Hi, several university groups and a couple of growers have asked us for the same thing: a mobile robot that drives along a greenhouse path, picks ripe tomatoes one at a time and collects them in a crate. Each wants one machine, a little different every time, so reckon on ten a year, built to order. The groups want access to the controls of every joint, and we must be able to repair the whole arm ourselves. Parts and outside work should stay under €35,000 a machine, with no more than €5,000 of one-off tooling.

The fruit is 50 to 86 mm across and up to 300 g. It hangs 0.9 to 1.2 m above the floor, 500 to 600 mm out from the middle of the path, and picking one side per pass is fine. Don't cut or bruise anything, and leave the vine whole. Aim for 15 s a fruit. It goes into the growers' stacking crates, 385 × 255 × 128 mm, which one person lifts off. You may alter the crate. Customers will bolt on their own tools, so the arm must end in an ISO 9409-1-50-4-M6 face and carry 5 kg there, at full stretch only for short lifts.

Paths are 800 mm wide. Keep the base within 700 mm wide and 900 mm long at all times, and let it shift sideways to line up without leaving the path. Floors are concrete, with 10 mm sills and 10 % ramps, and 0.8 m/s is quick enough. Stay under 130 kg for the tail lift, and give me 4 h on a charge. The air is warm and humid and the leaves drip, but nobody hoses it down. It needs an emergency stop to ISO 13850.

# The design

**From the row to numbers**

The far corner of the picking zone is 600 mm out and 1.2 m up. The shoulder axis stands 655 mm above the floor, and the head and last wrist take 314 mm from wrist axis to fruit. With the head level and the last wrist 114 mm below the first, the first wrist must then reach at most √(286² + 659²) = 718 mm from the shoulder. Links of 430 and 368.5 mm give 798.5 mm.

At full stretch the tool face is 798.5 + √(114² + 107²) = 955 mm from the shoulder. There 5 kg makes 47 Nm. The arm's own weight adds an estimated 72 Nm, so the shoulder sees 119 Nm.

The parts add up to about 118 kg before wiring and ballast, or 290 N a wheel on average. The front left wheel carries about 390 N with the arm out over the row.

**Getting the fruit to the crate**

The arm could carry each tomato to the crate. That means some 600 mm across and back per fruit, and fingers that open to 120 mm among fruit already lying there. It would fill the crate in layers, but the long moves eat into the 15 s.

I let the fruit roll down a hose instead. Its bore is 90 mm, 4 mm over the largest fruit, and it is 0.92 m long. The controller keeps its mouth within 850 mm of the outlet. The outlet is fixed to the crate's stand and ends just outside a 100 mm hole in the crate's end wall, so the crate stays loose and lifts off. The price is a single layer, about 15 fruit of 70 mm.

**Twisting without winding up the hose**

A blade is ruled out, so three fingers grip and twist. The last arm joint could do the twisting, but it also carries the hose's mouth and would swing that round too. The gripper therefore has its own NEMA 17 motor and a slip ring.

Each finger presses with 8 N. With friction of 0.5 on a 40 mm radius, the grip passes 24 × 0.5 × 0.04 = 0.48 Nm. The twist motor gives 0.4 Nm rated and 0.55 Nm peak. A second motor with an M6 screw moves a brass slider that closes all three fingers through links. The smallest fruit is its worst case, at about 104 N of thrust and 0.08 Nm, against 0.2 Nm rated.

A servo swings the mouth under the fruit. Half the hose at 172 mm makes 0.40 Nm if the plate stands on edge, and the plate and mouth themselves add about 0.2 Nm, against 0.7 Nm rated. A 40 × 52 mm bearing carries the load, so the servo only turns it. The mouth swivels, so the swing doesn't wring the hose.

**An arm we can open**

A bought arm would save work, but its joints are closed to the customer and to our workshop. I build six joints in two sizes. Each has a 100:1 strain wave gearbox, frameless motor, brake, two encoders and servo board under a cap with three screws.

| | Large, three | Small, three |
|---|---|---|
| Rated / peak torque, Nm | 67 / 157 | 24 / 54 |
| Brake at the output, Nm | 200 | 60 |

The shoulder's 119 Nm is above rated and below peak, hence short lifts only. At the first wrist 5 kg makes 5 × 9.81 × 0.156 = 7.7 Nm. Both sizes turn at 180°/s, which is 3,000 rpm at the motor.

Links are 6061 tubes, 90 and 70 mm across with 3 mm walls. At 157 Nm the upper one sees 9 N/mm². Every joint plugs into the next by a spigot, with one dowel for angle and radial screws to hold it.

**Moving sideways in an 800 mm path**

Two driven wheels and castors are cheaper. But turning about the middle of the body would sweep 855 mm, because the lidar's front is 427 mm from it. So all four wheels steer through ±90° and the base can side-step.

Hub motors of 8 Nm on wheels of 100 mm radius push 320 N together. With 19 kg of ballast, a 10 % ramp takes 134 N and accelerating at 1 m/s² takes 137 N. At a 10 mm sill the front left wheel needs 390 N × 44 mm = 17 Nm, against 20 Nm peak. Turning a loaded tyre on the spot takes about 5 Nm of the steering motor's 15 Nm.

A rigid four-wheel base would lift a wheel on an uneven floor. Each wheel therefore slides on two 16 mm rods with two springs, 20 N/mm together, 22 mm up and 8 mm down. The tread lies 67 mm outboard of the rods and the bushes are 42 mm apart. They would jam at a friction of 42 / (2 × 67) = 0.31, so I use PTFE-lined bushes, at about 0.1.

**Frame, shell and battery**

A 4 mm steel tray, posts and rails of 25 mm tube are welded into one frame. The arm stands on a 12 mm plate bolted to two rails, so the 3 mm aluminium decks carry none of its load. Skirts and panels are 1.5 mm steel.

Leaves drip on the decks, and an open or perforated converter would let the water in, so both converters there are potted. Each radio board lies under a printed cover that laps over its housing. The cover stands on the board, so sealant closes the lap and the board's edge on the deck. The cover's two lead openings must be sealed as well. Once the shell is on, a bead of sealant fills the 0.5 mm gap round the arm's plate.

The battery is lithium iron phosphate, 48 V and 30 Ah, 13 kg. Lead-acid of the same 1,440 Wh would weigh about 41 kg and bring the robot to 146 kg before ballast.

**Making ten a year**

The tooling limit rules out moulds and dies. Sheet is laser cut and bent, round parts are turned, and yokes and the fingers' supports are milled. Caps, fingers, catcher and head bracket are printed in PA12, which lets the fingers have ribs and pockets. Only the joint housings and the elbow are sand cast, in A356, from three shapes in all. Their necks blend into the barrels, and the bores are machined afterwards.

Gearboxes, motors, wheel drives, lidar, camera, computer and crate are bought.

**Wires that turn**

Power and CAN run from board to board through a centre tube in each joint but the last. The brake's 48 V plug has three ways and the CAN plugs two, so they can't be swapped. It is a JST PH, rated 100 V: the CAN plugs' smaller kind stops at 50 V, and a full battery rests slightly above that and charges at 58 V. Two cables for the head run outside the arm with slack behind the wrists. Each wheel's lead hangs in a loop for its quarter turns.

**Build and service**

The frame is welded and coated first. Steering units, wheels, electrics, decks and shell follow. Joints are built on the bench. The first two go onto the foot together with the upper arm, the rest are plugged on outward, and the arm is wired and then capped. The head is tried on the bench and comes off whole by three M4 screws, once its hose and cables are undone.

**Check against the brief**

- Cost and tooling: not costed. Printed parts, three casting shapes and laser-cut sheet serve them. Before release, quotes must be added up against €35,000 a machine and €5,000 of tooling.
- Joint access: not shown yet. Every servo board lies under its cap, but its circuit, firmware and open commands have to be worked out.
- Repair: met. The stators are bonded in, so a burnt motor is replaced with its housing.
- Fruit size: met for the grip, 50 to 86 mm, as the fingers open to 120 mm. Whether the largest fruit rolls through the bent hose, with 4 mm to spare: to be tested. Bruising and clean twisting: to be tested.
- Picking zone: met for reach, 718 of 798.5 mm. Paths through the leaves: to be tested.
- 15 s a fruit: to be tested. The head's own moves take about 3.5 s, and folding the arm in before each drive comes on top.
- Crate: met, at most 0.65 + 15 × 0.3 = 5.2 kg to lift, but it holds one layer and needs frequent changing. Its hole needs a cover for carrying; until then that end must be kept uphill, or fruit rolls out.
- Tool face: met. 5 kg: met for short lifts, 119 of 157 Nm, but missed straight ahead until the ballast named below has passed a tipping test on a ramp, with the arm stopping hard.
- Base: met, 601 of 700 mm wide with the wheels turned and 762 of 900 mm long. The arm and the hose's loop hang out further on the left, and may brush the vines. Before each drive the arm must fold in until both clear the plants, in a pose still to be worked out with the hose on.
- Side-stepping, sills and ramps: met by calculation. Speed: met, 0.99 m/s against 0.8.
- Mass: missed. The parts add up to about 118 kg before wiring, and 19 kg of ballast would make that 137 kg, 7 kg over the limit. Either the robot must shed weight or less ballast must sit further back. That has to be worked out, with a place for the steel, which is 2.4 litres at 19 kg.
- 4 h: to be tested. It allows 360 W on average, of which electronics and arm brakes take about 140 W.
- Drips: missed. The head's slip ring is unsealed. It needs a cover that lets the leads out on both sides of the turning gap, which has to be worked out. The network switch, the stop box, the lidar, the camera and the head's motors, servo and sensors have no drip rating specified, so each needs a rated type or a cover.
- Warm, humid air: not shown. Temperatures in the joints and base must be calculated, and the boards protected from condensation.
- Emergency stop: arm and wheels stop on a ramp, and power drops after 1 s. Conformity: missed as drawn, because the red button sits on a black box and ISO 13850 asks for yellow behind it. The box must become yellow; the rest is to be tested.

Other trade-offs are mine too. The springs have no damper, only bush friction, and the base leans about 0.8° as the arm reaches out to pick. Stretched straight ahead with 5 kg, the centre of gravity is only some 45 mm behind the front axle, by estimate. A 10 % ramp uses that up if the centre lies 450 mm high, and the robot could tip. It needs about 19 kg of ballast low at the rear, which costs some running time, but the tail lift leaves only 12 kg for ballast and wiring together. Over the rear axle 19 kg would put the centre some 93 mm behind the front one, enough for the ramp and the springs' lean but not for a hard stop of the wheels too, so the base must drive only with the arm drawn in. The arm must lift and dip after each pick so that the hose runs downhill. Hose and cables keep the arm well short of its full travel. The wheels' bending enters each yoke through bonded seats only 12 mm deep, which must be tested.

**Open points**

The model that follows doesn't have these yet:

- Needed before release: ballast within the weight limit, the slip ring's cover, the other protection from drips and condensation named above, a yellow stop box, the crate hole's cover, and the circuits and firmware of the servo boards and of the control board in the base.
- Needed before driving among plants: the folded pose.

design.py (build123d, millimetres) builds the pieces and their assembly, and ends with product, the parts list, where each made piece names the folder of its shop programs. Its other words: bodies: what moves as one, the first standing still; joins: how the copies of a body hold; joints: a tree, each at 0 in the pose drawn; stops: copies that meet at the end of a range; loops: pins that close a linkage; couples: gears, screws, belts and cables; rolls: how it runs on the floor; springs: their two ends; cables: drawn only; order: each copy with the way it comes from, and how far; show: about six seconds of the product at work; along: threaded on before the wire is fixed; slings: cloth or cord fast to two bodies; yearly: how many are made in a year; spec: the ratings, loads, sizes and flows of such a product; drives: what moves each axis; tools: tool points with their payload. Part 1 of 5:

FILE: design.py
"""Greenhouse tomato picker: a four-wheel-steered base, a six-axis arm, a twisting three-finger head, a fruit hose and a crate.

The front of the shell lies on y = 0 and the robot drives toward -y.
"""
import math
from collections import defaultdict
from dataclasses import dataclass, replace

from build123d import *


# ---------------------------------------------------------------- pose, degrees
POSE_BASE, POSE_SHOULDER, POSE_ELBOW = 3.5, 8, 73
POSE_WRIST_1, POSE_WRIST_2, POSE_WRIST_3 = -29, 6, 45
POSE_TWIST, POSE_CATCHER = 23, 133

# ---------------------------------------------------------------- body
BODY_W, BODY_L, BODY_CORNER = 520, 624, 30
SKIRT_Z, DECK_Z, SKIRT_T, DECK_T = 270, 500, 1.5, 3
SECTION_L, SEAM = BODY_L / 3, 0.6
DECK_UNDER, INNER_X = DECK_Z - DECK_T, BODY_W / 2 - SKIRT_T
VENT, VENT_X, VENT_Z, VENT_SLATS, VENT_BASE, VENT_PROUD = 154, 141.5, 385, 13, 5, 9
FAN, FAN_T, FAN_PITCH, FAN_BORE, FAN_HUB, GUARD_T = 120, 25, 105, 115.6, 42, 4.5
AIR_SLOT, AIR_SLOTS, AIR_PITCH, AIR_X = (90, 6), 9, 14, 165  # the fans draw their air through these slots in the rear skirt
PANEL_X, PANEL_Z, PANEL_THREAD = 45, 420, 22  # isolator and charging socket in the rear skirt
BUTTON_Z = 452  # a lit button in each side panel
TRAY_Z, TRAY_T, TRAY_RIM, TRAY_CORNER = 278, 4, 35, 40
TRAY_TOP = TRAY_Z + TRAY_T
TUBE, TUBE_WALL, TUBE_R, POST_X = 25, 2, 3, 100  # welded frame
SPACER_D, SPACER_WALL, SPACER_L = 12, 2.5, TUBE - TUBE_WALL  # keeps a bolt from crushing a rail
RIVET_HOLE, RIVET_HEAD, CLINCH_HOLE = 6, 0.5, 5.4  # M4 rivet nuts in the side rails, and clinch nuts in decks and shelves
RAIL_X, RAIL_HALF = INNER_X - RIVET_HEAD - TUBE / 2, INNER_X - RIVET_HEAD - TUBE
ARM_RAIL_Y, CROSS_RAIL_Y, ARM_RAIL_TOP = (47.5, 177.5), (2 * SECTION_L, 593), 491
LOW_SCREW_Z, HIGH_SCREW_Z, END_SCREW_X = 300, DECK_UNDER - RIVET_HEAD - TUBE / 2, (-170, 0, 170)  # in the sides and the rear
SKIRT_SCREW_Y, SIDE_SCREW_Y = (70, 190), (245, BODY_L - 245)
FRONT_SCREW_X, FRONT_SCREW_Z = (-162, 0, 162), 290
SEAM_SCREWS, SEAM_STRIP = [(-197, 202), (197, 202)], (460, 22, 3)
DECK_SCREW_Y = {"Front deck": (45, 198), "Middle deck": (222, 335), "Rear deck": (426, 582)}
GLAND_THREAD, GLAND_L, GLAND_X, GLAND_Y = 16, 20, 18, 116  # a gland in the tray for each wheel's lead
DECK_HOLE, DECK_HOLE_AT = 20, {"Middle deck": ((-220, 298), (220, 298)), "Rear deck": ((-70, 490), (-10, 490))}
PLATE_W, PLATE_Y, PLATE_T, PLATE_BOLT_X = 158, (-2, 195), 12, 62
PLATE_TOP = ARM_RAIL_TOP + PLATE_T
LIDAR_D, LIDAR_Y, LIDAR_BANDS, LIDAR_PCD = 105, -63, (18, 52, 16), 80
BRACKET_T, BRACKET_END, BRACKET_SCREW, LIDAR_LEAD, LIDAR_LEAD_Z = 5, 20, (69, 9), 12, 462

# ---------------------------------------------------------------- wheel modules; x points outboard from the steering axis
TRACK, AXLE_Y = 396, (110, BODY_L - 110)
WHEEL_R, TREAD_W, RIM_D, RIM_W, HUB_W, AXLE_D, AXLE_KEY = 100, 54, 168, 62, 72, 16, 5
ROD_X, ROD_Y = -67, 38
ROD_D, ROD_SPIGOT, ROD_Z, ROD_GROUND = 16, 12, 50.5, 15.95  # ground so that it is f7 with its 12 um of chrome
BUMP, DROOP = 22, 8
CARRIER_T, CARRIER_Z, CARRIER_FOOT, BUFFER = 26, 50, 20, (16, 3)  # behind the springs
SPRING_OD, SPRING_WIRE, SPRING_COILS, SPRING_FREE = 28, 3.5, 10, 123
SPRING_Z, SLEEVE_Z, SLEEVE_D, SLEEVE_SEAT, BUSH = CARRIER_Z + CARRIER_FOOT, 180, 30, 25, (18, 15)
YOKE_Z, YOKE_T, YOKE_PCD, YOKE_PILOT = 225, 12, 46, 20
YOKE_TOP = YOKE_Z + YOKE_T
ROD_L = YOKE_TOP + DROOP - ROD_Z
KINGPIN_FLANGE, KINGPIN_T, KINGPIN_TOP = 60, 8, 280
STEER_BEARING, STEER_BEARING_Z = (30, 62, 23.8, 38), 252  # 3206: bore, outside, width, inner ring
STEER_D, STEER_FLANGE, STEER_PCD, STEER_Z = 80, 120, 100, (246, 292)
GEAR_PILOT, GEAR_PCD, GEAR_SHAFT, GEAR_KEY, GEAR_D = 50, 70, 14, 5, 57  # 60 mm planetary gearbox

# ---------------------------------------------------------------- electrics; ears are 2 thick
BATTERY, BATTERY_Y, STRAP_W, STRAP_T, STRAP_FOOT, STRAP_Y = (220, 180, 190), 297, 25, 2, 24, 55
TERMINAL, CHARGE_PORT, STRAP_PAD, PAD_SQUEEZE, BATTERY_STOP_X = (60, 158), (-20, 118), (200, 3), 0.5, 60
SHELF, SHELF_X, SHELF_RISE, SHELF_POSTS = (92, 204, 3), 186, 50, (72, 186)
SHELF_TOP = TRAY_TOP + SHELF_RISE + SHELF[2]
BASE_BOARD, BASE_BOARD_HOLES, BOARD_T, EAR = (80, 120), (70, 110), 1.6, 2


@dataclass(frozen=True)
class Unit:
    """A bought box with two ears: its size, the places of its screws, and where its copies stand."""
    size: tuple
    screws: tuple
    at: tuple

    def places(self):
        return [(x + u, y + v) for x, y in self.at for u, v in self.screws]


def grid(dx, dy):
    return tuple((x, y) for x in {-dx / 2: 0, dx / 2: 0} for y in {-dy / 2: 0, dy / 2: 0})


ARM_CONTROLLER = Unit((150, 92, 60), grid(162, 60), ((0, 112),))
COMPUTER = Unit((160, 130, 70), grid(172, 100), ((0, 505),))
WHEEL_DRIVER = Unit((86, 140, 34), grid(0, 152), ((-SHELF_X, BATTERY_Y), (SHELF_X, BATTERY_Y)))
CONTACTOR = Unit((46, 50, 56), grid(58, 0), ((SHELF_X, BATTERY_Y - 33),))
FUSE_BLOCK = Unit((46, 50, 30), grid(58, 0), ((SHELF_X, BATTERY_Y + 33),))
SAFETY_RELAY = Unit((36, 96, 60), grid(0, 108), ((-128, 510),))
CONVERTER = Unit((42, 92, 96), grid(0, 104), ((-228, 520),))
LOW_CONVERTER = Unit((64, 46, 28), grid(0, 58), ((88, 335),))
SWITCH_HUB = Unit((40, 60, 42), grid(52, 0), ((62, 505),))
STOP_BOX = Unit((60, 60, 38), grid(0, 72), ((226, 478),))
RADIO = Unit((70, 72, 4), ((-27, 0), (-4, 0)), ((227, 378),))
RADIO_COVER = (18, 23)  # where its lap over the radio's housing ends, and its top
ANTENNA_X, ANTENNA_PITCH, ANTENNA = 272, 23, (14, 10, 176)
ANTENNA_SEAMS = (20, 160)  # of its elbow and of its cap

# ---------------------------------------------------------------- crate, mast and hose
CRATE, CRATE_Y, CRATE_Z, CRATE_RIB, CRATE_WALL, CRATE_FLOOR, CRATE_RIBS_X = (385, 255, 128), 454, 625, 6, 2.5, 7, (110, 156)
CRATE_X, CRATE_HALF = CRATE[0] / 2 - CRATE_RIB, CRATE[1] / 2 - CRATE_RIB
LINER_T, CUSHION = 10, (12, 100)  # foam on the floor, and on the wall that faces the outlet
STAND_T, STAND_TAB, STAND_POSTS, STAND_POST_D = 3, (34, 22), (330, 210), 16
POST_FOOT, POST_FOOT_SCREW = (50, 56), 28  # the plate under each post, and how far ahead its screw lies
STAND_POST_L = CRATE_Z - 2 * STAND_T - DECK_Z
HOSE_BORE, HOSE_OD, HOSE_WALL, HOSE_PITCH, CUFF = 90, 96, 1, 11, 20  # a round fruit of 300 g is 83 across
CUFF_BORE = HOSE_OD - 2 * HOSE_WALL  # the cuffs are as wide as the ribs, so that the spigots keep the hose's bore
CLIP_W, CLIP_HOUSING = 9, 10  # hose clips
OUTLET_Y, OUTLET_Z, COLLAR_HOLE, COLLAR_LIP = 48, 70, 100, (4, 1.2)  # the hole in the crate's end wall, close under the rim
OUTLET_SCREW, OUTLET_L, OUTLET_T, OUTLET_NOSE = 56, 21, 4, 6.5
OUTLET_TAB, OUTLET_TAB_OUT = (130, 124), 5  # the stand carries the outlet, clear of the crate
HOSE_LEADS, HOSE_WAY = (175, 85), ((-430, 125, 265), (-520, 210, 655), (-250, 560, -40), (-440, 485, 570))  # Bezier handles of its sag
MAST_X, MAST_Y, MAST_D, MAST_TOP, MAST_WALL = 157, 604, 25, 1217, 2
MAST_SEAM_Z, JOINER_L, JOINER_COLLAR = 971, 40, 1
MAST_FOOT, MAST_BOLT_X, MAST_GRIPS = (66, 40, 32), 24, (9, 23)
BAR_D, BAR_Z, BAR_L, TEE = 20, 803, 290, (53, 36, 32)
CAMERA, CAMERA_X, CAMERA_Z, CAMERA_SCREWS, HOLDER = (90, 25, 25), -33, 1163, 45, (116, 62, 34)
USB_X, USB_SHELL, USB_BODY, USB_WINDOW = CAMERA_X - 36, (8.25, 2.4, 6.65), (12.35, 6.5, 20), (15, 9)  # USB-C plug with the largest body of its standard, and its window
USB_GRIP = 0.04  # of the socket's springs on the plug
THUMB_SCREW = (5, 12, 16, 8)  # thread and its length, head and its height

# ---------------------------------------------------------------- arm
ARM_Y, FOOT_Z, FOOT_D, FOOT_FLANGE, FOOT_PCD, FOOT_RELIEF = 78, 535, 158, 10, 138, 18
SHOULDER_HEIGHT, UPPER_ARM, FOREARM, FLANGE_REACH = 120, 430, 368.5, 107
RISER_BORE, RISER_PASS = 110, 7
UPPER_TUBE, FORE_TUBE, UPPER_FLARE, FORE_FLARE = 90, 70, 32, 22
LINK_WALL, LINK_LAP, LINK_SCREWS = 3, 28, 4
ELBOW_R, ELBOW_FACE, ELBOW_MOUTH, SLEEVE_COLLAR = 58, 70, 118, 2
ELBOW_WALL, ELBOW_BORE = 7, 60
STRAP_AT, STRAP_TURN, STRAP_BULGE = (22, 10), (-35, -25), 5.4  # cable straps on the upper arm and the forearm
COVER_SPAN, COVER_ANGLE, COVER_T = (32, 100), 75, 0.5  # the thin cover on the front of the upper arm
BAND_STEP = 0.5  # the band between a link's flare and the neck lies this much lower
TOOL_D, TOOL_BOSS = 76, 63
TOOL_PCD, TOOL_RECESS, TOOL_DOWEL = 50, 31.5, 6  # ISO 9409-1-50-4-M6


@dataclass(frozen=True)
class JointSize:
    """One size of arm joint. z runs from the housing's output face to its cap, x out through its neck."""
    name: str
    od: float; length: float; cap: float  # barrel and cap
    neck_z: float; neck_od: float; neck_face: float; blend: float
    ring: float; ring_od: float  # the bright ring between two housings
    spigot: float; spigot_len: float; cup: float; floor: float  # plug of flanges and links
    radial_m: float; radial_n: int; radial_len: float
    dowel: tuple; dowel_angle: float  # diameter, length and pressed length of the one dowel that clocks a plug
    mouth: float; skirt: float; seal: float  # lip seal
    seat: float; flange_od: float; flange_t: float; flange_pcd: float; bolts: int; bolt_m: float; bolt_len: float  # reducer
    body: float; top: float; depth: float; out_d: float; out_pcd: float
    shaft: float; bore: float; in_d: float; in_pcd: float; in_m: float; in_len: float
    stator: float; stack: float; winding: float; gap_d: float; rotor_bore: float; rim: float  # motor
    bearing: tuple; shoulder: float; web: float; room: float  # rear bearing: bore, outside, width, inner ring
    brake: float; brake_pcd: float; disc: float
    tube: float; tube_wall: float; shaft_bore: float; tail: tuple  # centre tube and its bearing
    column: float; board: float; slot: float; lead: float; phases: tuple  # phases: radius of the outer terminals, their pitch, radius of the middle one
    rated: float; peak: float

    dowel_r = property(lambda s: (s.skirt + s.dowel[0]) / 2 + 0.2)  # its hole just clears the seal's track
    body_end = property(lambda s: s.seat + s.depth)
    input_end = property(lambda s: s.body_end + 6)
    stack_z = property(lambda s: s.body_end + 1.5 + (s.winding - s.stack) / 2)
    web_z = property(lambda s: s.body_end + s.winding + 3.5)
    web_end = property(lambda s: s.web_z + s.web)
    board_z = property(lambda s: s.web_end + STANDOFFS[0])
    board_top = property(lambda s: s.board_z + BOARD_T)
    plate_z = property(lambda s: s.board_top + STANDOFFS[1])
    cap_foot = property(lambda s: s.plate_z + FLEX_T + STANDOFFS[2])
    bearing_z = property(lambda s: s.web_z - 1)
    bearing_seat = property(lambda s: s.bearing[1] + 0.02)  # the outer ring slides in it, against a wave washer
    journal = property(lambda s: s.tail[0] - 0.01)
    tail_r = property(lambda s: s.tail[1] / 2 + 6)
    tail_z = property(lambda s: s.plate_z - s.tail[2] - 1)
    ring_z = property(lambda s: s.tail_z - BOARD_T - ENCODER_GAP - ENCODER_RING[1])
    shim_z = property(lambda s: s.ring_z - ENCODER_SHIM)
    board_hole = property(lambda s: s.tail[0] + ENCODER_RING[0] + 1.5)  # the board lifts off over the encoder's ring
    notch = property(lambda s: (s.board / 2 + 1.5, 1.5 * s.lead + 0.5))  # radius of its centre, and its own
    way_r = property(lambda s: s.room / 2 - s.lead + 0.8)
    winding_room = property(lambda s: s.stator - 2 * s.rim + 1.4)
    brake_seat = property(lambda s: s.bearing[0] - 1)
    brake_flat = property(lambda s: s.brake_seat / 2 - 0.4)
    lead_r = property(lambda s: s.brake / 2 + s.lead - 0.5)
    reach = property(lambda s: s.neck_face + s.ring)


STANDOFFS, BRAKE_T, READER_T, FLEX_T, GASKET_T, GASKET_GAP = (20, 10, 6), 10, 5.2, 1, 2, 1.3
COLUMN_ANGLE, CAP_BOSS, PLUG_PLAY, WAVE_HIGH = 60, 3.6, 0.035, 1.4
BUS_ANGLE, LEAD_ANGLE, SIGNAL_ANGLE, LEAD_HOLE = 0, 120, 240, 6.5  # where the leads pass the board's rim; the web's hole passes a ring lug M3
BOARD_TERMINAL, SOCKET, BUS_PITCH = (9, 6, 9), (4.25, 7.3), 21  # width, height, height over lugs and screw; JST GH with its plug
BRAKE_SOCKET, BRAKE_PINS, BRAKE_PIN_HOLE = (4.5, 7.9, 8), [(0, y) for y in (-2, 0, 2)], 0.8  # JST PH: depth, width, and height with its plug
TERMINAL_PINS, TERMINAL_PIN, TERMINAL_HOLES = grid(5.87, 5.87), 1.6, (1.85, 3.2)  # the board's holes for its pins and its screw
ENCODER_RING, ENCODER_GAP = (6, 4), 0.4  # by how much it is wider than its bore, and its height
ENCODER_SHIM, SHIM_SIZES = 1, {17: 24, 12: 18}  # DIN 988 under the ring: its middle thickness, and its outside for each bore
SEALING_WASHER, DOWEL_TIGHT, DOWEL_FREE = (3.2, 7, 0.5), 5.97, 6.03  # under the caps' screws; holes for dowels of 6
SLOT_PLAY, SLOT_LEAD_IN, SOCKET_FLOAT, PLATE_FLOAT = 0.04, 0.3, 0.3, 0.5  # a dowel's slot: play across, chamfer, and play along it in a socket and in a plate
LARGE = JointSize(
    "Large", od=124, length=104, cap=27, neck_z=52, neck_od=116, neck_face=76, blend=4, ring=8, ring_od=117,
    spigot=92, spigot_len=13, cup=78, floor=11, radial_m=4, radial_n=8, radial_len=20, dowel=(6, 16, 7), dowel_angle=45,
    mouth=116, skirt=100, seal=6,
    seat=21, flange_od=115, flange_t=9, flange_pcd=102, bolts=12, bolt_m=4, bolt_len=16,
    body=90, top=90, depth=27.5, out_d=76, out_pcd=57, shaft=35, bore=29, in_d=42, in_pcd=35.5, in_m=3, in_len=16,
    stator=85, stack=13, winding=24, gap_d=63, rotor_bore=51, rim=2.2, bearing=(25, 37, 7, 28.8), shoulder=28, web=9, room=108,
    brake=68, brake_pcd=60, disc=48, tube=18, tube_wall=1.5, shaft_bore=19.5, tail=(17, 26, 5, 19.9),
    column=47, board=104, slot=22, lead=4, phases=(39.5, 16, 35), rated=67, peak=157)
SMALL = JointSize(
    "Small", od=80, length=100, cap=23, neck_z=60, neck_od=74, neck_face=49, blend=3, ring=5, ring_od=76,
    spigot=60, spigot_len=10, cup=48, floor=8, radial_m=3, radial_n=6, radial_len=12, dowel=(4, 10, 4), dowel_angle=30,
    mouth=74, skirt=62, seal=5,
    seat=19, flange_od=73, flange_t=7, flange_pcd=66, bolts=8, bolt_m=3, bolt_len=12,
    body=60, top=56, depth=24, out_d=48, out_pcd=38, shaft=20, bore=15, in_d=30, in_pcd=24, in_m=2.5, in_len=12,
    stator=60, stack=10, winding=19, gap_d=43, rotor_bore=33, rim=1.8, bearing=(17, 26, 5, 19.9), shoulder=18.6, web=7, room=72,
    brake=46, brake_pcd=39, disc=30, tube=13, tube_wall=1.5, shaft_bore=14, tail=(12, 21, 5, 14.9),
    column=31, board=70, slot=16, lead=3, phases=(26.5, 11, 24.5), rated=24, peak=54)
# The wrists take the size 17 cup set, which is 60 across, in a housing of 73 with its own output bearing; the boxed unit of 84 would not enter the barrel
RATIO, JOINT_SPEED, EAR_RELIEF = 100, 180, 66.5
FOOT_H = SHOULDER_HEIGHT - LARGE.neck_z - LARGE.ring
TOOL_L = FLANGE_REACH - SMALL.neck_z - SMALL.ring
UPPER_TUBE_L = UPPER_ARM - 2 * (LARGE.neck_face + UPPER_FLARE)
FORE_TUBE_L = FOREARM - SMALL.neck_face - FORE_FLARE - ELBOW_MOUTH - SLEEVE_COLLAR

# ---------------------------------------------------------------- head; z runs toward the fruit, the shelf hangs at -x
ADAPTER_D, ADAPTER_T, MOTOR_PLATE_T = 78, 6, 6
ADAPTER_BORE, ADAPTER_PCD, HEAD_SCREW_R = 20, 70, 33  # the head comes off whole, by three screws that a driver reaches past the palm
HEAD_W, HEAD_T, HEAD_UP, SHELF_DROP, SHELF_L, SERVO_Z = 90, 5, 39, 80, 78, 38
NEMA, NEMA_SCREWS, NEMA_PILOT, NEMA_SHAFT, TWIST_MOTOR_L, GRIP_MOTOR_L = 42, grid(31, 31), 22, 5, 48, 34  # NEMA 17
NEMA_CAP, TIE_SPOT = 9, 4  # only the front cap is tapped; longer tie screws hold each motor by its back
DISC_D, TWIST_PLATE_T, SLIP_RING_T, TWIST_HUB_T, TWIST_BOSS = 60, 5, 10, 7, 34
SLIP_RING_D, SLIP_RING_R, HOME_SWITCH = 58, 25.5, (4, 25)  # its screws and the twist's home switch lie on one radius
TWIST_Z = TWIST_MOTOR_L
HUB_Z = TWIST_Z + TWIST_PLATE_T + SLIP_RING_T
GRIP_Z = HUB_Z + TWIST_HUB_T + GRIP_MOTOR_L
FINGERS, PALM_D, PALM_T, TONGUE, CHEEKS, PIN = 3, 64, 5, 4, 10, 3
PIVOT, LINK_PIN, SLIDER_PIN = (26, 11), 29, (10, 15)  # radius and height of the pins
SUPPORT_T, SUPPORT_L, FINGER_SCREWS = 8, 52, (39, 47)
SLIDER_Z, GRIP_STROKE, LEAD_SCREW = (6, 22), (-1, 14), 6  # the tips open to 120, for fruit of 50 to 86
FLAG, FLAG_SEAT, FLAG_GAP = (6, 15, 1), 8, 0.6  # the steel that the grip's home switch sees, the slider's flat for it, and half the switch's sure range
LINK_L = math.hypot(PIVOT[0] - SLIDER_PIN[0], PIVOT[1] + LINK_PIN - SLIDER_PIN[1])
FINGER_W, FINGER_KNEE, FINGER_SLOPES, FINGER_HOOK = 22, (80, 8), (15, 35), 24.5  # the inner face leans out up to the knee, and hooks in beyond it
FINGER_BACK, FINGER_TIP, FINGER_SKIN, FINGER_TAB = (17, (83, 16)), 3.5, 1.6, 6  # the outer face at the root, and its knee
PAD, PAD_START, FILM = (20, 22, 4), 2.3, (18, 0.5)  # soft pads on both faces, each on a force sensor
SERVO, SERVO_EARS, SERVO_AXIS, SERVO_SCREWS, HORN_Z, HORN_PCD = (40.4, 20, 36.7), 54.5, 10.1, (49.5, 10), 17.5, 14
CATCHER_REACH, CATCHER_ROOT, CATCHER_RING, CATCHER_T, CATCHER_Z = 172, 48, 62, 4, 23
CATCHER_RIB, CATCHER_PCD, MOUTH_FLANGE, MOUTH_PLAY = (3, 10), 31, (104, 5), 0.4  # under the plate
MOUTH_NECK, MOUTH_CLIP = 95, (93, 101, 1.1)  # groove, outside and thickness of the ring that keeps the mouth in the catcher
SWING_BEARING, SWING_BEARING_Z, SWING_SEAT_D, SWING_PCD = (40, 52, 7, 43), 13.5, 68, 60  # 6808: it carries the catcher, and the servo only turns it

# ================================================================ outlines and holes
UP, DOWN, RIGHT, LEFT, REAR, FRONT = (0, 0, 1), (0, 0, -1), (1, 0, 0), (-1, 0, 0), (0, 1, 0), (0, -1, 0)
HERE, FLIP = Location(), Rot(180, 0, 0)
ON = (Align.CENTER, Align.CENTER, Align.MIN)
PITCH = {2: 0.4, 2.5: 0.45, 3: 0.5, 4: 0.7, 5: 0.8, 6: 1, 8: 1.25, 16: 1.5, 22: 1.5}
CLEARANCE = {2: 2.4, 2.5: 2.9, 3: 3.4, 4: 4.5, 5: 5.5, 6: 6.6, 8: 9}
SUNK, LEAD_IN = 0.1, 0.5  # countersunk heads lie this far under the face; chamfer of a bore's mouth


def polar(radius, angle):
    return radius * math.cos(math.radians(angle)), radius * math.sin(math.radians(angle))


def circle_of(pcd, count, start=0):
    return [polar(pcd / 2, start + 360 * k / count) for k in range(count)]


def outline(points):
    """A closed outline as lines (a, b) and arcs (a, middle, b). A third number rounds that corner, or chamfers it if negative."""
    corners = []
    for before, here, after in zip(points[-1:] + points[:-1], points, points[1:] + points[:1]):
        p, size = Vector(*here[:2]), here[2] if len(here) > 2 else 0
        u, v = (Vector(*before[:2]) - p).normalized(), (Vector(*after[:2]) - p).normalized()
        half = math.radians(u.get_angle(v)) / 2
        if size > 0:
            back = size / math.tan(half)
            corners.append((p + u * back, p + (u + v).normalized() * (size / math.sin(half) - size), p + v * back))
        else:
            corners.append((p - u * size, p - v * size) if size else (p,))
    runs = []
    for corner, following in zip(corners, corners[1:] + corners[:1]):
        runs += [corner] * (len(corner) > 1) + [(corner[-1], following[0])] * ((corner[-1] - following[0]).length > 1e-6)
    return runs


def mirrored(points):
    """The other half of an outline that is symmetric about x = 0."""
    return [(-p[0], *p[1:]) for p in reversed(points)]


def sketch(points, plane=Plane.XY):
    with BuildSketch(plane) as drawn:
        with BuildLine():
            for run in outline(points):
                Line(*run) if len(run) == 2 else ThreePointArc(*run)
        make_face()
    return drawn.sketch


def turned(profile):
    """The half section (radius, z) of a round piece."""
    return sketch(profile, Plane.XZ)


def annulus(bore, outside, z0, z1):
    return turned([(bore / 2, z0), (outside / 2, z0), (outside / 2, z1), (bore / 2, z1)])


def facing(at, way, x_dir=None):
    return Plane(origin=at, x_dir=x_dir, z_dir=way).location


def point(place, *local):
    return (place * Pos(*local)).position if local else place.position


def heading(place, local=UP):
    return point(place, *local) - place.position


@dataclass(frozen=True)
class Bore:
    """A hole from a point on a face along a direction; d is the thread's major diameter where it is tapped."""
    at: tuple
    along: tuple
    d: float
    depth: float
    thread: float = 0
    sink: float = 0
    spot: tuple = ()
    reamed: bool = False
    through: bool = True


def drilled(points, z, along, d, depth, **more):
    return [Bore((x, y, z), along, d, depth, **more) for x, y in points]


def cleared(points, z, along, m, depth, sunk=False, spot=(), close=False):
    return drilled(points, z, along, m + 0.2 if close else CLEARANCE[m], depth, sink=round(2.24 * m + 2 * SUNK, 2) * sunk, spot=spot)


def tapped(points, z, along, m, thread, through=False):
    return drilled(points, z, along, m, thread + 3 * PITCH[m] * (not through), thread=thread, through=through)


def moved(holes, place):
    return [replace(h, at=tuple(point(place, *h.at)), along=tuple(heading(place, h.along))) for h in holes]


def radial(holes, z, count, start=0):
    """Holes given as if from above at z = radius, laid round the z axis at a height."""
    return [h for k in range(count) for h in moved(holes, Rot(0, 0, start + 360 * k / count) * Pos(0, 0, z) * Rot(0, 90, 0))]


def cut_holes(holes):
    kinds = defaultdict(list)
    for h in holes:
        kinds[replace(h, at=(), along=())].append(facing(h.at, h.along))
    for h, places in kinds.items():
        with Locations(*places):
            Cylinder(h.d / 2, h.thread or h.depth, align=ON, mode=Mode.SUBTRACT)
            if h.thread and not h.through:
                Cylinder((h.d - PITCH[h.d]) / 2, h.depth, align=ON, mode=Mode.SUBTRACT)
            if h.sink:
                Cone(h.sink / 2, 1, h.sink / 2 - 1, align=ON, mode=Mode.SUBTRACT)
            if h.spot:
                Cylinder(h.spot[0] / 2, h.spot[1], align=ON, mode=Mode.SUBTRACT)


@dataclass(frozen=True)
class DowelSlot:
    """A slot from a face, between the centres of its round ends. It points at the pilot or dowel that locates the piece, and so takes only the turning."""
    start: tuple
    end: tuple
    along: tuple
    width: float
    depth: float
    through: bool


def dowel_slot(face, angle, radii, d, depth, through=False):
    """It runs into the face along the face's z."""
    start, end = (tuple(point(face, *polar(r, angle), 0)) for r in radii)
    return DowelSlot(start, end, tuple(heading(face)), d + SLOT_PLAY, depth, through)


def plate_slot(face, angle, radius, depth):
    return dowel_slot(face, angle, (radius - PLATE_FLOAT, radius + PLATE_FLOAT), TOOL_DOWEL, depth, True)


def cut_slots(slots):
    for s in slots:
        run = Vector(s.end) - Vector(s.start)
        face = Plane(origin=Vector(s.start) + run / 2, x_dir=run, z_dir=s.along)
        for more, depth, taper in ((0, s.depth, 0), (2 * SLOT_LEAD_IN, 2 * SLOT_LEAD_IN, 45)):
            with BuildSketch(face) as mouth:
                SlotCenterToCenter(run.length, s.width + more)
            extrude(mouth.sketch, amount=depth, taper=taper, mode=Mode.SUBTRACT)


def lead_in(mouth, d):
    with Locations(mouth):
        Cone(d / 2 + LEAD_IN, d / 2 - LEAD_IN, 2 * LEAD_IN, align=ON, mode=Mode.SUBTRACT)


def block(x, y, z, mode=Mode.ADD):
    """A box between pairs of coordinates."""
    with Locations((sum(x) / 2, sum(y) / 2, sum(z) / 2)):
        Box(abs(x[1] - x[0]), abs(y[1] - y[0]), abs(z[1] - z[0]), mode=mode)


def pegs(points, z0, z1, d, mode=Mode.ADD):
    with Locations(*[(x, y, z0) for x, y in points]):
        Cylinder(d / 2, z1 - z0, align=ON, mode=mode)


def both(half):
    return -half, half


CENTRE = [(0, 0)]


def make_turned(profile, holes=(), slots=()):
    with BuildPart() as piece:
        revolve(turned(profile), Axis.Z)
        cut_holes(holes)
        cut_slots(slots)
    return piece.part


def make_ring(bore, outside, z0, z1, holes=()):
    with BuildPart() as ring:
        revolve(annulus(bore, outside, z0, z1), Axis.Z)
        cut_holes(holes)
    return ring.part


# ================================================================ standard parts
SCREWS = {"Cap screw": "ISO4762", "Button screw": "ISO7380", "Sunk screw": "ISO10642", "Set screw": "ISO4026"}
CAP_HEAD = {2: 3.8, 2.5: 4.5, 3: 5.5, 4: 7, 5: 8.5, 6: 10, 8: 13}
KEY = {2: 1.5, 2.5: 2, 3: 2.5, 4: 3, 5: 4, 6: 5, 8: 6}
SMALL_KEY = {3: 2, 4: 2.5, 5: 3, 6: 4, 8: 5}
LOCK_NUTS = {3: (5.5, 2.4, 4), 4: (7, 3.2, 5), 6: (10, 5.2, 7), 8: (13, 6.8, 9.2)}  # ISO 10511: across flats, height of the flats, height


def hexagon(across, z0, z1, mode=Mode.ADD):
    with BuildSketch(Plane.XY.offset(z0)) as drawn:
        RegularPolygon(across / 2, 6, major_radius=False)
    extrude(drawn.sketch, amount=z1 - z0, mode=mode)


def make_screw(kind, m, length):
    r, lead = m / 2, 0.6 * PITCH[m]
    if kind == "Cap screw":
        top, key, head = m, KEY[m], [(r, 0), (CAP_HEAD[m] / 2, 0), (CAP_HEAD[m] / 2, m, -0.08 * m)]
    elif kind == "Button screw":
        rim = (1.9 if m < 6 else 1.75) * r
        top, key, head = 0.55 * m, SMALL_KEY[m], [(r, 0), (rim, 0), (rim, 0.1 * m), (0.8 * rim, 0.37 * m), (0.42 * rim, 0.55 * m)]
    elif kind == "Sunk screw":
        top, key, head = 0, SMALL_KEY[m], [(r, -0.62 * m), (1.12 * m, 0)]
    else:
        top, key, head = 0, r, [(r, 0)]
    with BuildPart() as screw:
        revolve(turned([(0, -length), (r, -length, -lead), *head, (0, top)]), Axis.Z)
        hexagon(key, top - 0.45 * m, top, Mode.SUBTRACT)
    return screw.part


def make_nut(m, across, height):
    with BuildPart() as nut:
        hexagon(across, 0, height)
        Hole(m / 2)
    return nut.part


def make_lock_nut(m):
    across, flats, height = LOCK_NUTS[m]
    with BuildPart() as nut:
        hexagon(across, 0, flats)
        revolve(turned([(0, flats), (0.47 * across, flats), (0.4 * across, height), (0, height)]), Axis.Z)
        pegs(CENTRE, 0, height, m, Mode.SUBTRACT)
    return nut.part


def make_rivet_nut():
    r = RIVET_HOLE / 2
    return make_turned([(2.35, RIVET_HEAD), (3.45, RIVET_HEAD), (3.45, 0), (r, 0), (r, -TUBE_WALL), (r - 0.05, -TUBE_WALL - 0.5), (r - 0.05, -10, -0.4),
                        (2, -10), (2, -5.5), (2.35, -5.5)])


def make_clinch_nut():
    return make_turned([(2, -0.9), (CLINCH_HOLE / 2, -0.9), (CLINCH_HOLE / 2, 0), (3.95, 0), (3.95, 2), (2, 2)])


def make_dowel(d, length):
    return make_turned([(0, 0), (d / 2, 0, -0.3), (d / 2, length, -0.3), (0, length)])


def standoff_thread(length, stud):
    return min(stud, length - 1.5)


def make_standoff(m, across, length, stud):
    with BuildPart() as standoff:
        hexagon(across, 0, length)
        pegs(CENTRE, -stud, 0, m)
        pegs(CENTRE, length - standoff_thread(length, stud), length, m, Mode.SUBTRACT)
    return standoff.part


def make_wave_washer(outside, inside, thickness):
    """Three waves, at their working height."""
    wave, turns = (WAVE_HIGH - thickness) / 2, range(0, 360, 10)
    rims = [Edge.make_spline([(*polar(d / 2, a), wave + wave * math.cos(math.radians(3 * a))) for a in turns], periodic=True) for d in (inside, outside)]
    with BuildPart() as washer:
        extrude(Face.make_surface_from_curves(*rims), amount=thickness, dir=UP)
    return washer.part


def make_inner_ring(bearing):
    bore, _, width, outside = bearing
    return make_turned([(bore / 2, 0, -0.3), (outside / 2, 0), (outside / 2, width), (bore / 2, width, -0.3)])


def make_outer_ring(bearing):
    _, outside, width, inner = bearing
    return make_turned([(inner / 2 + 0.05, 0.3), (outside / 2 - 2, 0.3), (outside / 2 - 2, 0), (outside / 2, 0, -0.3), (outside / 2, width, -0.3),
                        (outside / 2 - 2, width), (outside / 2 - 2, width - 0.3), (inner / 2 + 0.05, width - 0.3)])


def make_circlip(bore, outside, thickness, gap):
    with BuildPart() as clip:
        revolve(annulus(bore, outside, 0, thickness), Axis.Z)
        block(both(gap / 2), (-outside, 0), (0, thickness), Mode.SUBTRACT)
        pegs([(x, -(bore + outside) / 4 + 0.6) for x in both(gap / 2 + 2)], 0, thickness, 1.6, Mode.SUBTRACT)
    return clip.part


def make_grommet(hole, bore, panel):
    """A quick-fit grommet: its inner lip is a low barb that is pushed through from one side."""
    r, lip = hole / 2, hole - bore / 2
    return make_turned([(bore / 2, -panel - 2, 0.5), (r + 1.2, -panel - 2, -0.8), (r + 1.2, -panel), (r, -panel), (r, 0), (lip, 0), (lip, 2, 0.8), (bore / 2, 2, 0.5)])


def make_tube_plug(d):
    """Three thin ribs stand a little wider than the tube's bore."""
    r, rib, stem = d / 2, d / 2 - MAST_WALL + 0.25, d / 2 - MAST_WALL - 1
    ribs = [p for z in (-11, -7.5, -4) for p in ((stem, z), (rib, z + 0.6), (rib, z + 1), (stem, z + 1))]
    return make_turned([(0, 0.5), (stem - 1.2, 0.5), (stem - 1.2, -11), *ribs, (stem, 0), (r, 0), (r, 2, 1), (0, 2)])

# ================================================================ frame and shell
WHEELS = [(x, y) for y in AXLE_Y for x in both(TRACK / 2)]
POSTS = [(x, y) for y in ARM_RAIL_Y + CROSS_RAIL_Y for x in both(POST_X)]
STEER_BOLTS = circle_of(STEER_PCD, 4, 45)
STRAP_SCREW_X = BATTERY[0] / 2 + STRAP_T + STRAP_FOOT - 7
STRAP_SCREWS = [(x, BATTERY_Y + y) for x, y in grid(2 * STRAP_SCREW_X, 2 * STRAP_Y)]
BATTERY_STOPS = [(x, BATTERY_Y + y) for x, y in grid(2 * BATTERY_STOP_X, BATTERY[1] + 8)]
GLANDS = [(x, BATTERY_Y + y) for x, y in grid(2 * GLAND_X, 2 * GLAND_Y)]
SHELF_FEET = [(side + x, BATTERY_Y + y) for side in both(SHELF_X) for x, y in grid(*SHELF_POSTS)]
STAND_FEET = [(x, CRATE_Y + y) for x, y in grid(*STAND_POSTS)]
MAST_BOLTS = [(MAST_X + x, CROSS_RAIL_Y[1]) for x in both(MAST_BOLT_X)]
BRACKET_SCREWS, LIDAR_LEAD_AT = [(x, BRACKET_SCREW[1]) for x in both(BRACKET_SCREW[0])], (42, -15)
TRAY_FLAT = (INNER_X - 2 * TRAY_T, BODY_L / 2 - SKIRT_T - 2 * TRAY_T)
TRAY_FLANGE = (BODY_W / 2 - TRAY_CORNER, BODY_L / 2 - TRAY_CORNER)
LOW_SCREW_Y = (SKIRT_SCREW_Y[1], *SIDE_SCREW_Y, BODY_L - SKIRT_SCREW_Y[1])
HIGH_SCREW_Y = (*SKIRT_SCREW_Y, *SIDE_SCREW_Y, *(BODY_L - y for y in SKIRT_SCREW_Y))


def upstand(thickness, height, plane):
    """The section of a flange that is bent up from a sheet's edge, on a radius of one thickness."""
    return sketch([(0, 0), (2 * thickness, 0, 2 * thickness), (2 * thickness, height), (thickness, height), (thickness, thickness, thickness), (0, thickness)], plane)


def raise_flange(at, outward, width, thickness, height):
    out = Vector(*outward)
    extrude(upstand(thickness, height, Plane(origin=at, x_dir=out, z_dir=out.cross(Vector(UP)))), amount=width / 2, both=True)


def tray_cutouts():
    holes = [(*p, STEER_D + 0.4) for p in WHEELS] + [(x + u, y + v, CLEARANCE[8]) for x, y in WHEELS for u, v in STEER_BOLTS]
    return holes + [(*p, 5) for p in POSTS]  # the posts vent through the tray


def tray_holes():
    mounts = ARM_CONTROLLER.places() + COMPUTER.places() + WHEEL_DRIVER.places() + SAFETY_RELAY.places() + STRAP_SCREWS + BATTERY_STOPS + SHELF_FEET
    rim = [((x, BODY_L - SKIRT_T), FRONT) for x in END_SCREW_X] + [((s * INNER_X, y), (-s, 0, 0)) for s in both(1) for y in LOW_SCREW_Y]
    floor = tapped(mounts, TRAY_T, DOWN, 4, TRAY_T, True) + tapped(GLANDS, 0, UP, GLAND_THREAD, TRAY_T, True)
    front = tapped([(x, SKIRT_T) for x in FRONT_SCREW_X], FRONT_SCREW_Z - TRAY_Z, REAR, 4, TRAY_T, True)
    return floor + front + [h for p, way in rim for h in tapped([p], LOW_SCREW_Z - TRAY_Z, way, 4, TRAY_T, True)]


def make_tray():
    (x, y), (end, side), mid = TRAY_FLAT, TRAY_FLANGE, BODY_L / 2
    with BuildPart() as tray:
        corners = [(x, -side), (x, side), (end, y), (-end, y), (-x, side), (-x, -side), (-end, -y), (end, -y)]
        extrude(sketch([(u, mid + v) for u, v in corners]), amount=TRAY_T, dir=UP)
        for s in both(1):
            raise_flange((s * x, mid, 0), (s, 0, 0), 2 * side, TRAY_T, TRAY_RIM)
            raise_flange((0, mid + s * y, 0), (0, s, 0), 2 * end, TRAY_T, TRAY_RIM)
        cut_holes([Bore((u, v, 0), UP, d, TRAY_T) for u, v, d in tray_cutouts()] + tray_holes())
    return tray.part


def make_frame_tube(length, holes=()):
    """Square tube along z; its +y side is the top of a rail."""
    with BuildPart() as tube:
        with BuildSketch():
            RectangleRounded(TUBE, TUBE, TUBE_R)
            RectangleRounded(TUBE - 2 * TUBE_WALL, TUBE - 2 * TUBE_WALL, TUBE_R - TUBE_WALL, mode=Mode.SUBTRACT)
        extrude(amount=length / 2, both=True)
        cut_holes(holes)
    return tube.part


ARM_POST_L, REAR_POST_L, SIDE_RAIL_L = ARM_RAIL_TOP - TUBE - TRAY_TOP, DECK_UNDER - TUBE - TRAY_TOP, BODY_L - 2 * BODY_CORNER


def rail_holes(places):
    """The bolt's hole in the top, and the spacer's in the underside."""
    return [h for z in places for h in cleared([(0, TUBE / 2)], z, FRONT, 6, TUBE_WALL) + drilled([(0, -TUBE / 2)], z, REAR, SPACER_D + 0.2, TUBE_WALL)]


def make_spacer():
    return make_ring(SPACER_D - 2 * SPACER_WALL, SPACER_D, 0, SPACER_L)


def side_rail_holes(side):
    """For the rivet nuts of the decks on top, and of the skirts on the outer side."""
    top = [Bore((0, TUBE / 2, y - BODY_L / 2), FRONT, RIVET_HOLE, TUBE_WALL) for ys in DECK_SCREW_Y.values() for y in ys]
    return top + [Bore((-side * TUBE / 2, 0, y - BODY_L / 2), (side, 0, 0), RIVET_HOLE, TUBE_WALL) for y in HIGH_SCREW_Y]


def skirt_side_screws():
    return [(SKIRT_SCREW_Y[1], LOW_SCREW_Z), *((y, HIGH_SCREW_Z) for y in SKIRT_SCREW_Y)]


def skirt_holes(front):
    """Round holes of the face, as x, z and diameter."""
    if not front:
        return [(x, LOW_SCREW_Z, CLEARANCE[4]) for x in END_SCREW_X] + [(x, PANEL_Z, PANEL_THREAD + 0.4) for x in both(PANEL_X)]
    holes = [(LIDAR_LEAD_AT[0], LIDAR_LEAD_Z, LIDAR_LEAD)] + [(x, FRONT_SCREW_Z, CLEARANCE[4]) for x in FRONT_SCREW_X]
    for x in both(VENT_X):
        holes += [(x, VENT_Z, FAN_BORE)] + [(x + u, VENT_Z + v, CLEARANCE[4]) for u, v in grid(FAN_PITCH, FAN_PITCH)]
    return holes


def air_slots():
    return [(x, VENT_Z + AIR_PITCH * (k - AIR_SLOTS // 2)) for x in both(AIR_X) for k in range(AIR_SLOTS)]


def make_skirt(front):
    x, end, t = BODY_W / 2, SECTION_L - SEAM / 2, SKIRT_T
    with BuildPart() as skirt:
        plan = [(-x, end), (-x, 0, BODY_CORNER), (x, 0, BODY_CORNER), (x, end), (x - t, end), (x - t, t, BODY_CORNER - t), (t - x, t, BODY_CORNER - t), (t - x, end)]
        extrude(sketch(plan, Plane.XY.offset(SKIRT_Z)), amount=DECK_UNDER - SKIRT_Z, dir=UP)
        cut_holes([Bore((u, 0, z), (0, 1, 0), d, t) for u, z, d in skirt_holes(front)])
        cut_holes([Bore((s * x, y, z), (-s, 0, 0), CLEARANCE[4], t) for s in both(1) for y, z in skirt_side_screws()])
        if front:
            block(both(PLATE_W / 2 + 0.5), (0, t), (ARM_RAIL_TOP - BRACKET_T - 0.5, DECK_UNDER), Mode.SUBTRACT)
        else:
            with BuildSketch(Plane.XZ):
                with Locations(*air_slots()):
                    SlotOverall(*AIR_SLOT)
            extrude(amount=-t, mode=Mode.SUBTRACT)
    return skirt.part


def side_panel_screws():
    return [(y - BODY_L / 2, z) for y in SIDE_SCREW_Y for z in (LOW_SCREW_Z, HIGH_SCREW_Z)]


def make_side_panel():
    with BuildPart() as panel:
        block(both((SECTION_L - SEAM) / 2), (SKIRT_Z, DECK_UNDER), (0, SKIRT_T))
        cut_holes(cleared(side_panel_screws(), 0, UP, 4, SKIRT_T) + drilled([(0, BUTTON_Z)], 0, UP, PANEL_THREAD + 0.4, SKIRT_T))
    return panel.part


def deck_screws(name):
    return [(x, y) for x in both(RAIL_X) for y in DECK_SCREW_Y[name]]


def foot_screws(posts):
    return [(x, y - POST_FOOT_SCREW) for x, y in posts]


def deck_nut_holes(name):
    radios = [(s * x, y) for s in both(1) for x, y in RADIO.places()]
    units = {"Middle deck": radios + LOW_CONVERTER.places() + foot_screws(STAND_FEET[::2]),
             "Rear deck": CONVERTER.places() + STOP_BOX.places() + SWITCH_HUB.places() + foot_screws(STAND_FEET[1::2])}
    return drilled(units.get(name, []), 0, UP, CLINCH_HOLE, DECK_T)


def make_deck(name):
    x, first, second, notch = BODY_W / 2, SECTION_L, 2 * SECTION_L, PLATE_W / 2 + 0.5
    plans = {"Front deck": [(-x, first - SEAM / 2), (-x, 0, BODY_CORNER), (-notch, 0), (-notch, PLATE_Y[1] + 0.5), (notch, PLATE_Y[1] + 0.5), (notch, 0),
                            (x, 0, BODY_CORNER), (x, first - SEAM / 2)],
             "Middle deck": [(-x, first + SEAM / 2), (x, first + SEAM / 2), (x, second - SEAM / 2), (-x, second - SEAM / 2)],
             "Rear deck": [(-x, second + SEAM / 2), (x, second + SEAM / 2), (x, BODY_L, BODY_CORNER), (-x, BODY_L, BODY_CORNER)]}
    with BuildPart() as deck:
        extrude(sketch(plans[name]), amount=DECK_T, dir=UP)
        cut_holes(cleared(deck_screws(name), 0, UP, 4, DECK_T) + deck_nut_holes(name) + drilled(DECK_HOLE_AT.get(name, []), 0, UP, DECK_HOLE, DECK_T))
        if name == "Front deck":
            cut_holes(cleared(SEAM_SCREWS, 0, UP, 4, DECK_T))
        if name == "Middle deck":
            cut_holes(cleared(STAND_FEET[::2], 0, UP, 5, DECK_T))
        if name == "Rear deck":
            cut_holes(cleared(STAND_FEET[1::2], 0, UP, 5, DECK_T) + cleared(MAST_BOLTS, 0, UP, 6, DECK_T))
    return deck.part


def seam_strip_holes():
    return tapped([(x, y - SECTION_L) for x, y in SEAM_SCREWS], SEAM_STRIP[2], DOWN, 4, SEAM_STRIP[2], True)


def make_seam_strip():
    """It closes the seam from below; both decks are bedded on it in sealant, as they are on the cross rail under the rear seam."""
    with BuildPart() as strip:
        with BuildSketch():
            RectangleRounded(*SEAM_STRIP[:2], 3)
        extrude(amount=SEAM_STRIP[2])
        cut_holes(seam_strip_holes())
    return strip.part


FOOT_BOLTS, FOOT_DOWELS = circle_of(FOOT_PCD, 4, 45), circle_of(FOOT_PCD, 2)
PLATE_BOLTS = [(x, y) for x in both(PLATE_BOLT_X) for y in ARM_RAIL_Y]


def load_plate_holes():
    foot = tapped(FOOT_BOLTS, PLATE_T, DOWN, 8, PLATE_T, True) + drilled(FOOT_DOWELS, PLATE_T, DOWN, DOWEL_TIGHT, PLATE_T, reamed=True)
    return moved(foot, Pos(0, ARM_Y, 0)) + cleared(PLATE_BOLTS, PLATE_T, DOWN, 6, PLATE_T, sunk=True) + cleared(BRACKET_SCREWS, PLATE_T, DOWN, 5, PLATE_T)


def make_load_plate():
    x = PLATE_W / 2
    with BuildPart() as plate:
        extrude(sketch([(-x, PLATE_Y[0], 3), (x, PLATE_Y[0], 3), (x, PLATE_Y[1], 3), (-x, PLATE_Y[1], 3)]), amount=PLATE_T, dir=UP)
        cut_holes(load_plate_holes())
    return plate.part


LIDAR_SCREWS = circle_of(LIDAR_PCD, 3, 30)


def bracket_threads():
    return tapped(BRACKET_SCREWS, BRACKET_T, DOWN, 5, BRACKET_T, True)


def make_lidar_bracket():
    """A tongue under the load plate."""
    x, r = PLATE_W / 2, LIDAR_D / 2
    half = [(r, LIDAR_Y - r, r), (r, PLATE_Y[0], 8), (x, PLATE_Y[0], 3), (x, BRACKET_END, 3)]
    with BuildPart() as bracket:
        extrude(sketch(half + mirrored(half)), amount=BRACKET_T, dir=UP)
        cut_holes(moved(cleared(LIDAR_SCREWS, 0, UP, 4, BRACKET_T), Pos(0, LIDAR_Y, 0)) + bracket_threads() + drilled([LIDAR_LEAD_AT], 0, UP, LIDAR_LEAD, BRACKET_T))
    return bracket.part


def strap_holes():
    return cleared(grid(2 * STRAP_SCREW_X, 0), STRAP_T, DOWN, 4, STRAP_T)


STRAP_RISE = BATTERY[2] + STRAP_PAD[1] - PAD_SQUEEZE


def make_strap_pad():
    with BuildPart() as pad:
        Box(STRAP_PAD[0], STRAP_W, STRAP_PAD[1], align=ON)
    return pad.part

def make_battery_strap():
    x, h, t, foot = BATTERY[0] / 2 + 0.5, STRAP_RISE, STRAP_T, BATTERY[0] / 2 + STRAP_T + STRAP_FOOT
    under, over = [(foot, 0), (x, 0, 2 * t), (x, h, t)], [(x + t, h + t, 2 * t), (x + t, t, t), (foot, t)]
    with BuildPart() as strap:
        extrude(sketch(under + mirrored(under) + mirrored(over) + over, Plane.XZ), amount=STRAP_W / 2, both=True)
        cut_holes(strap_holes())
    return strap.part


def shelf_holes():
    """For the right shelf's clinch nuts, and for the left shelf's standoffs."""
    units = [(x - SHELF_X, y - BATTERY_Y) for x, y in CONTACTOR.places() + FUSE_BLOCK.places()]
    return drilled(units, 0, UP, CLINCH_HOLE, SHELF[2]), tapped(grid(*BASE_BOARD_HOLES), SHELF[2], DOWN, 3, SHELF[2], True)


def make_shelf():
    with BuildPart() as shelf:
        with BuildSketch():
            RectangleRounded(*SHELF[:2], 5)
        extrude(amount=SHELF[2])
        cut_holes(cleared(grid(*SHELF_POSTS), 0, UP, 4, SHELF[2]) + sum(shelf_holes(), []))
    return shelf.part


def make_base_board():
    with BuildPart() as board:
        Box(*BASE_BOARD, BOARD_T, align=ON)
        cut_holes(drilled(grid(*BASE_BOARD_HOLES), 0, UP, 3.2, BOARD_T))
    return board.part


def make_vent():
    half, pitch = VENT / 2, (VENT - 6) / VENT_SLATS
    edges = [-half + pitch * k for k in range(VENT_SLATS)]
    teeth = [p for y in edges for p in ((y, VENT_PROUD), (y + 1.5, VENT_PROUD), (y + pitch - 2.5, VENT_BASE), (y + pitch, VENT_BASE))][:-2]
    with BuildPart() as vent:
        extrude(sketch([(half, 0), (-half, 0), *teeth, (half, VENT_PROUD - 2)], Plane.YZ), amount=half, both=True)
        for y in edges[1:]:  # the air leaves under each slat
            for run in (both(FAN_PITCH / 2 - 4), (FAN_PITCH / 2 + 4, half - 2), (2 - half, -FAN_PITCH / 2 - 4)):
                block(run, (y - 2.5, y), (0, VENT_PROUD), Mode.SUBTRACT)
        pegs(grid(FAN_PITCH, FAN_PITCH), 0, VENT_BASE - 0.5, 4, Mode.SUBTRACT)
    return vent.part


def make_fan_frame():
    with BuildPart() as frame:
        with BuildSketch(Plane.XY, Plane.XY.offset(FAN_T - 4)):
            RectangleRounded(FAN, FAN, 6)
        extrude(amount=4)
        pegs(CENTRE, 0, FAN_T, FAN - 0.4)
        pegs(grid(FAN_PITCH, FAN_PITCH), 0, FAN_T, 9)  # closed corners bear the screws' force
        pegs(CENTRE, 0, FAN_T, FAN_BORE, Mode.SUBTRACT)
        pegs(CENTRE, 0, 3.4, FAN_HUB)
        with PolarLocations(0, 2):
            Box(FAN - 2, 4.4, 3.4, align=ON)
            Box(4.4, FAN - 2, 3.4, align=ON)
        pegs(grid(FAN_PITCH, FAN_PITCH), 0, FAN_T, 4.3, Mode.SUBTRACT)
    return frame.part


def make_fan_guard():
    with BuildPart() as guard:
        with BuildSketch():
            for radius in range(round(FAN_BORE / 2), 0, -8):
                Circle(radius + 0.8)
                Circle(radius - 0.8, mode=Mode.SUBTRACT)
            with PolarLocations(0, 2, 45, 180):
                Rectangle(math.hypot(FAN_PITCH, FAN_PITCH), 3)
            with Locations(*grid(FAN_PITCH, FAN_PITCH)):
                Circle(5)
                Circle(CLEARANCE[4] / 2, mode=Mode.SUBTRACT)
        extrude(amount=GUARD_T)
    return guard.part


def make_fan_rotor():
    with BuildPart() as rotor:
        pegs(CENTRE, 3.6, FAN_T - 0.5, FAN_HUB)
        with PolarLocations(FAN_HUB / 2 + 14.5, 7):
            with Locations((0, 0, 14)):
                Box(38, 28, 1.4, rotation=(38, 0, 0))
    return rotor.part


# ================================================================ wheel module
RODS = [(ROD_X, y) for y in both(ROD_Y)]
YOKE_SCREWS, GEAR_SCREWS = circle_of(YOKE_PCD, 4, 45), circle_of(GEAR_PCD, 4)
STEER_BEARING_TOP = STEER_BEARING_Z + STEER_BEARING[2]
BORE_GROOVE, SHAFT_GROOVE = (65, STEER_BEARING_Z - 2.15, STEER_BEARING_Z), (28.6, STEER_BEARING_TOP, STEER_BEARING_TOP + 1.6)  # DIN 472 and DIN 471
CARRIER_FACE = ROD_X + CARRIER_T / 2


def steering_housing_profile():
    (low, top), r, seat = STEER_Z, STEER_D / 2, STEER_BEARING[1] / 2
    return [(seat, low, -1), (r, low, -1), (r, TRAY_Z - 10), (STEER_FLANGE / 2, TRAY_Z - 10, -1), (STEER_FLANGE / 2, TRAY_Z, -1), (r, TRAY_Z), (r, top, -1),
            (GEAR_PILOT / 2, top, -0.5), (GEAR_PILOT / 2, STEER_BEARING_TOP + 2), (seat - 2, STEER_BEARING_TOP + 2), (seat - 2, STEER_BEARING_TOP), (seat, STEER_BEARING_TOP)]


def steering_housing_holes():
    return cleared(STEER_BOLTS, TRAY_Z, DOWN, 8, 10) + tapped(GEAR_SCREWS, STEER_Z[1], DOWN, 5, 10)


def make_steering_housing():
    with BuildPart() as housing:
        revolve(turned(steering_housing_profile()), Axis.Z)
        pegs(CENTRE, *BORE_GROOVE[1:], BORE_GROOVE[0], Mode.SUBTRACT)
        cut_holes(steering_housing_holes())
    return housing.part


def kingpin_profile():
    bore, pilot, journal, flange = GEAR_SHAFT / 2, YOKE_PILOT / 2 - 0.02, STEER_BEARING[0] / 2 + 0.005, KINGPIN_FLANGE / 2
    return [(bore, YOKE_TOP - 4), (pilot, YOKE_TOP - 4, -0.5), (pilot, YOKE_TOP), (flange, YOKE_TOP, -0.5), (flange, YOKE_TOP + KINGPIN_T, -0.5),
            (journal + 2.5, YOKE_TOP + KINGPIN_T), (journal + 2.5, STEER_BEARING_Z), (journal, STEER_BEARING_Z), (journal, KINGPIN_TOP, -1), (bore, KINGPIN_TOP, -0.5)]


def kingpin_holes():
    return tapped(YOKE_SCREWS, YOKE_TOP, UP, 6, KINGPIN_T, True)


def make_kingpin():
    with BuildPart() as kingpin:
        revolve(turned(kingpin_profile()), Axis.Z)
        revolve(annulus(SHAFT_GROOVE[0], STEER_BEARING[3], *SHAFT_GROOVE[1:]), Axis.Z, mode=Mode.SUBTRACT)
        block((0, GEAR_SHAFT / 2 + 2.3), both(GEAR_KEY / 2), (YOKE_TOP - 4, KINGPIN_TOP), Mode.SUBTRACT)  # DIN 6885 keyway
        cut_holes(kingpin_holes())
    return kingpin.part


def make_steering_motor():
    with BuildPart() as motor:
        with BuildSketch():
            Rectangle(60, 60, rotation=45)
            Circle(STEER_D / 2 - 0.5, mode=Mode.INTERSECT)
        extrude(amount=8)
        pegs(CENTRE, -3, 0, GEAR_PILOT - 0.04)
        pegs(CENTRE, 8, 72, GEAR_D)
        half = GEAR_D / 2
        extrude(sketch([(x, y, -6) for x, y in ((-half, -half), (half, -half), (half, half), (-half, half))], Plane.XY.offset(72)), amount=84, dir=UP)
        pegs(CENTRE, -3, 20, GEAR_SHAFT + 0.2, Mode.SUBTRACT)
        pegs(CENTRE, 10, 20, 30.4, Mode.SUBTRACT)
        cut_holes(cleared(GEAR_SCREWS, 0, UP, 5, 8))
    return motor.part


def make_steering_shaft():
    with BuildPart() as shaft:
        pegs(CENTRE, -35, 19.9, GEAR_SHAFT - 0.02)
        pegs(CENTRE, 10.1, 19.9, 30)  # planet carrier
        block((0, GEAR_SHAFT / 2 + 2), both(GEAR_KEY / 2 - 0.01), (-33, -13))
    return shaft.part


def yoke_plan():
    return [(32, -32, 28), (32, 32, 28), (-28, 32, 30), (ROD_X + 8, ROD_Y + 21, 14), (ROD_X - 20, ROD_Y + 21, 18), (ROD_X - 20, -ROD_Y - 21, 18),
            (ROD_X + 8, -ROD_Y - 21, 14), (-28, -32, 30)]


def yoke_holes():
    seats = drilled(RODS, 0, UP, SLEEVE_SEAT, YOKE_T, reamed=True) + drilled(CENTRE, 0, UP, YOKE_PILOT, YOKE_T, reamed=True)
    return cleared(YOKE_SCREWS, 0, UP, 6, YOKE_T, spot=(11, 6.5)) + seats


def make_yoke():
    with BuildPart() as yoke:
        extrude(sketch(yoke_plan()), amount=YOKE_T, dir=UP)
        cut_holes(yoke_holes())
    return yoke.part


def sleeve_profile():
    seat = SLEEVE_SEAT / 2 - 0.025  # bonded into the yoke with both rods in place, so that the bushes keep their bore and lie in line
    return [(BUSH[0] / 2, SLEEVE_Z, -0.5), (SLEEVE_D / 2, SLEEVE_Z, -0.5), (SLEEVE_D / 2, YOKE_Z), (seat, YOKE_Z), (seat, YOKE_TOP, -0.5), (BUSH[0] / 2, YOKE_TOP, -0.5)]


def make_sleeve():
    return make_turned(sleeve_profile())


def rod_profile(d=ROD_GROUND):
    spigot, shoulder = ROD_SPIGOT / 2 - 0.02, SPRING_Z - ROD_Z
    return [(0, 0), (spigot, 0, -0.5), (spigot, shoulder), (d / 2, shoulder, -0.4), (d / 2, ROD_L, -0.8), (0, ROD_L)]


def rod_holes():
    return tapped(CENTRE, 0, UP, 8, 17) + tapped(CENTRE, ROD_L, DOWN, 8, 17)


def make_rod():
    return make_turned(rod_profile(), rod_holes())


def make_spring():
    return make_ring(SPRING_OD - 2 * SPRING_WIRE, SPRING_OD, 0, SLEEVE_Z - SPRING_Z)
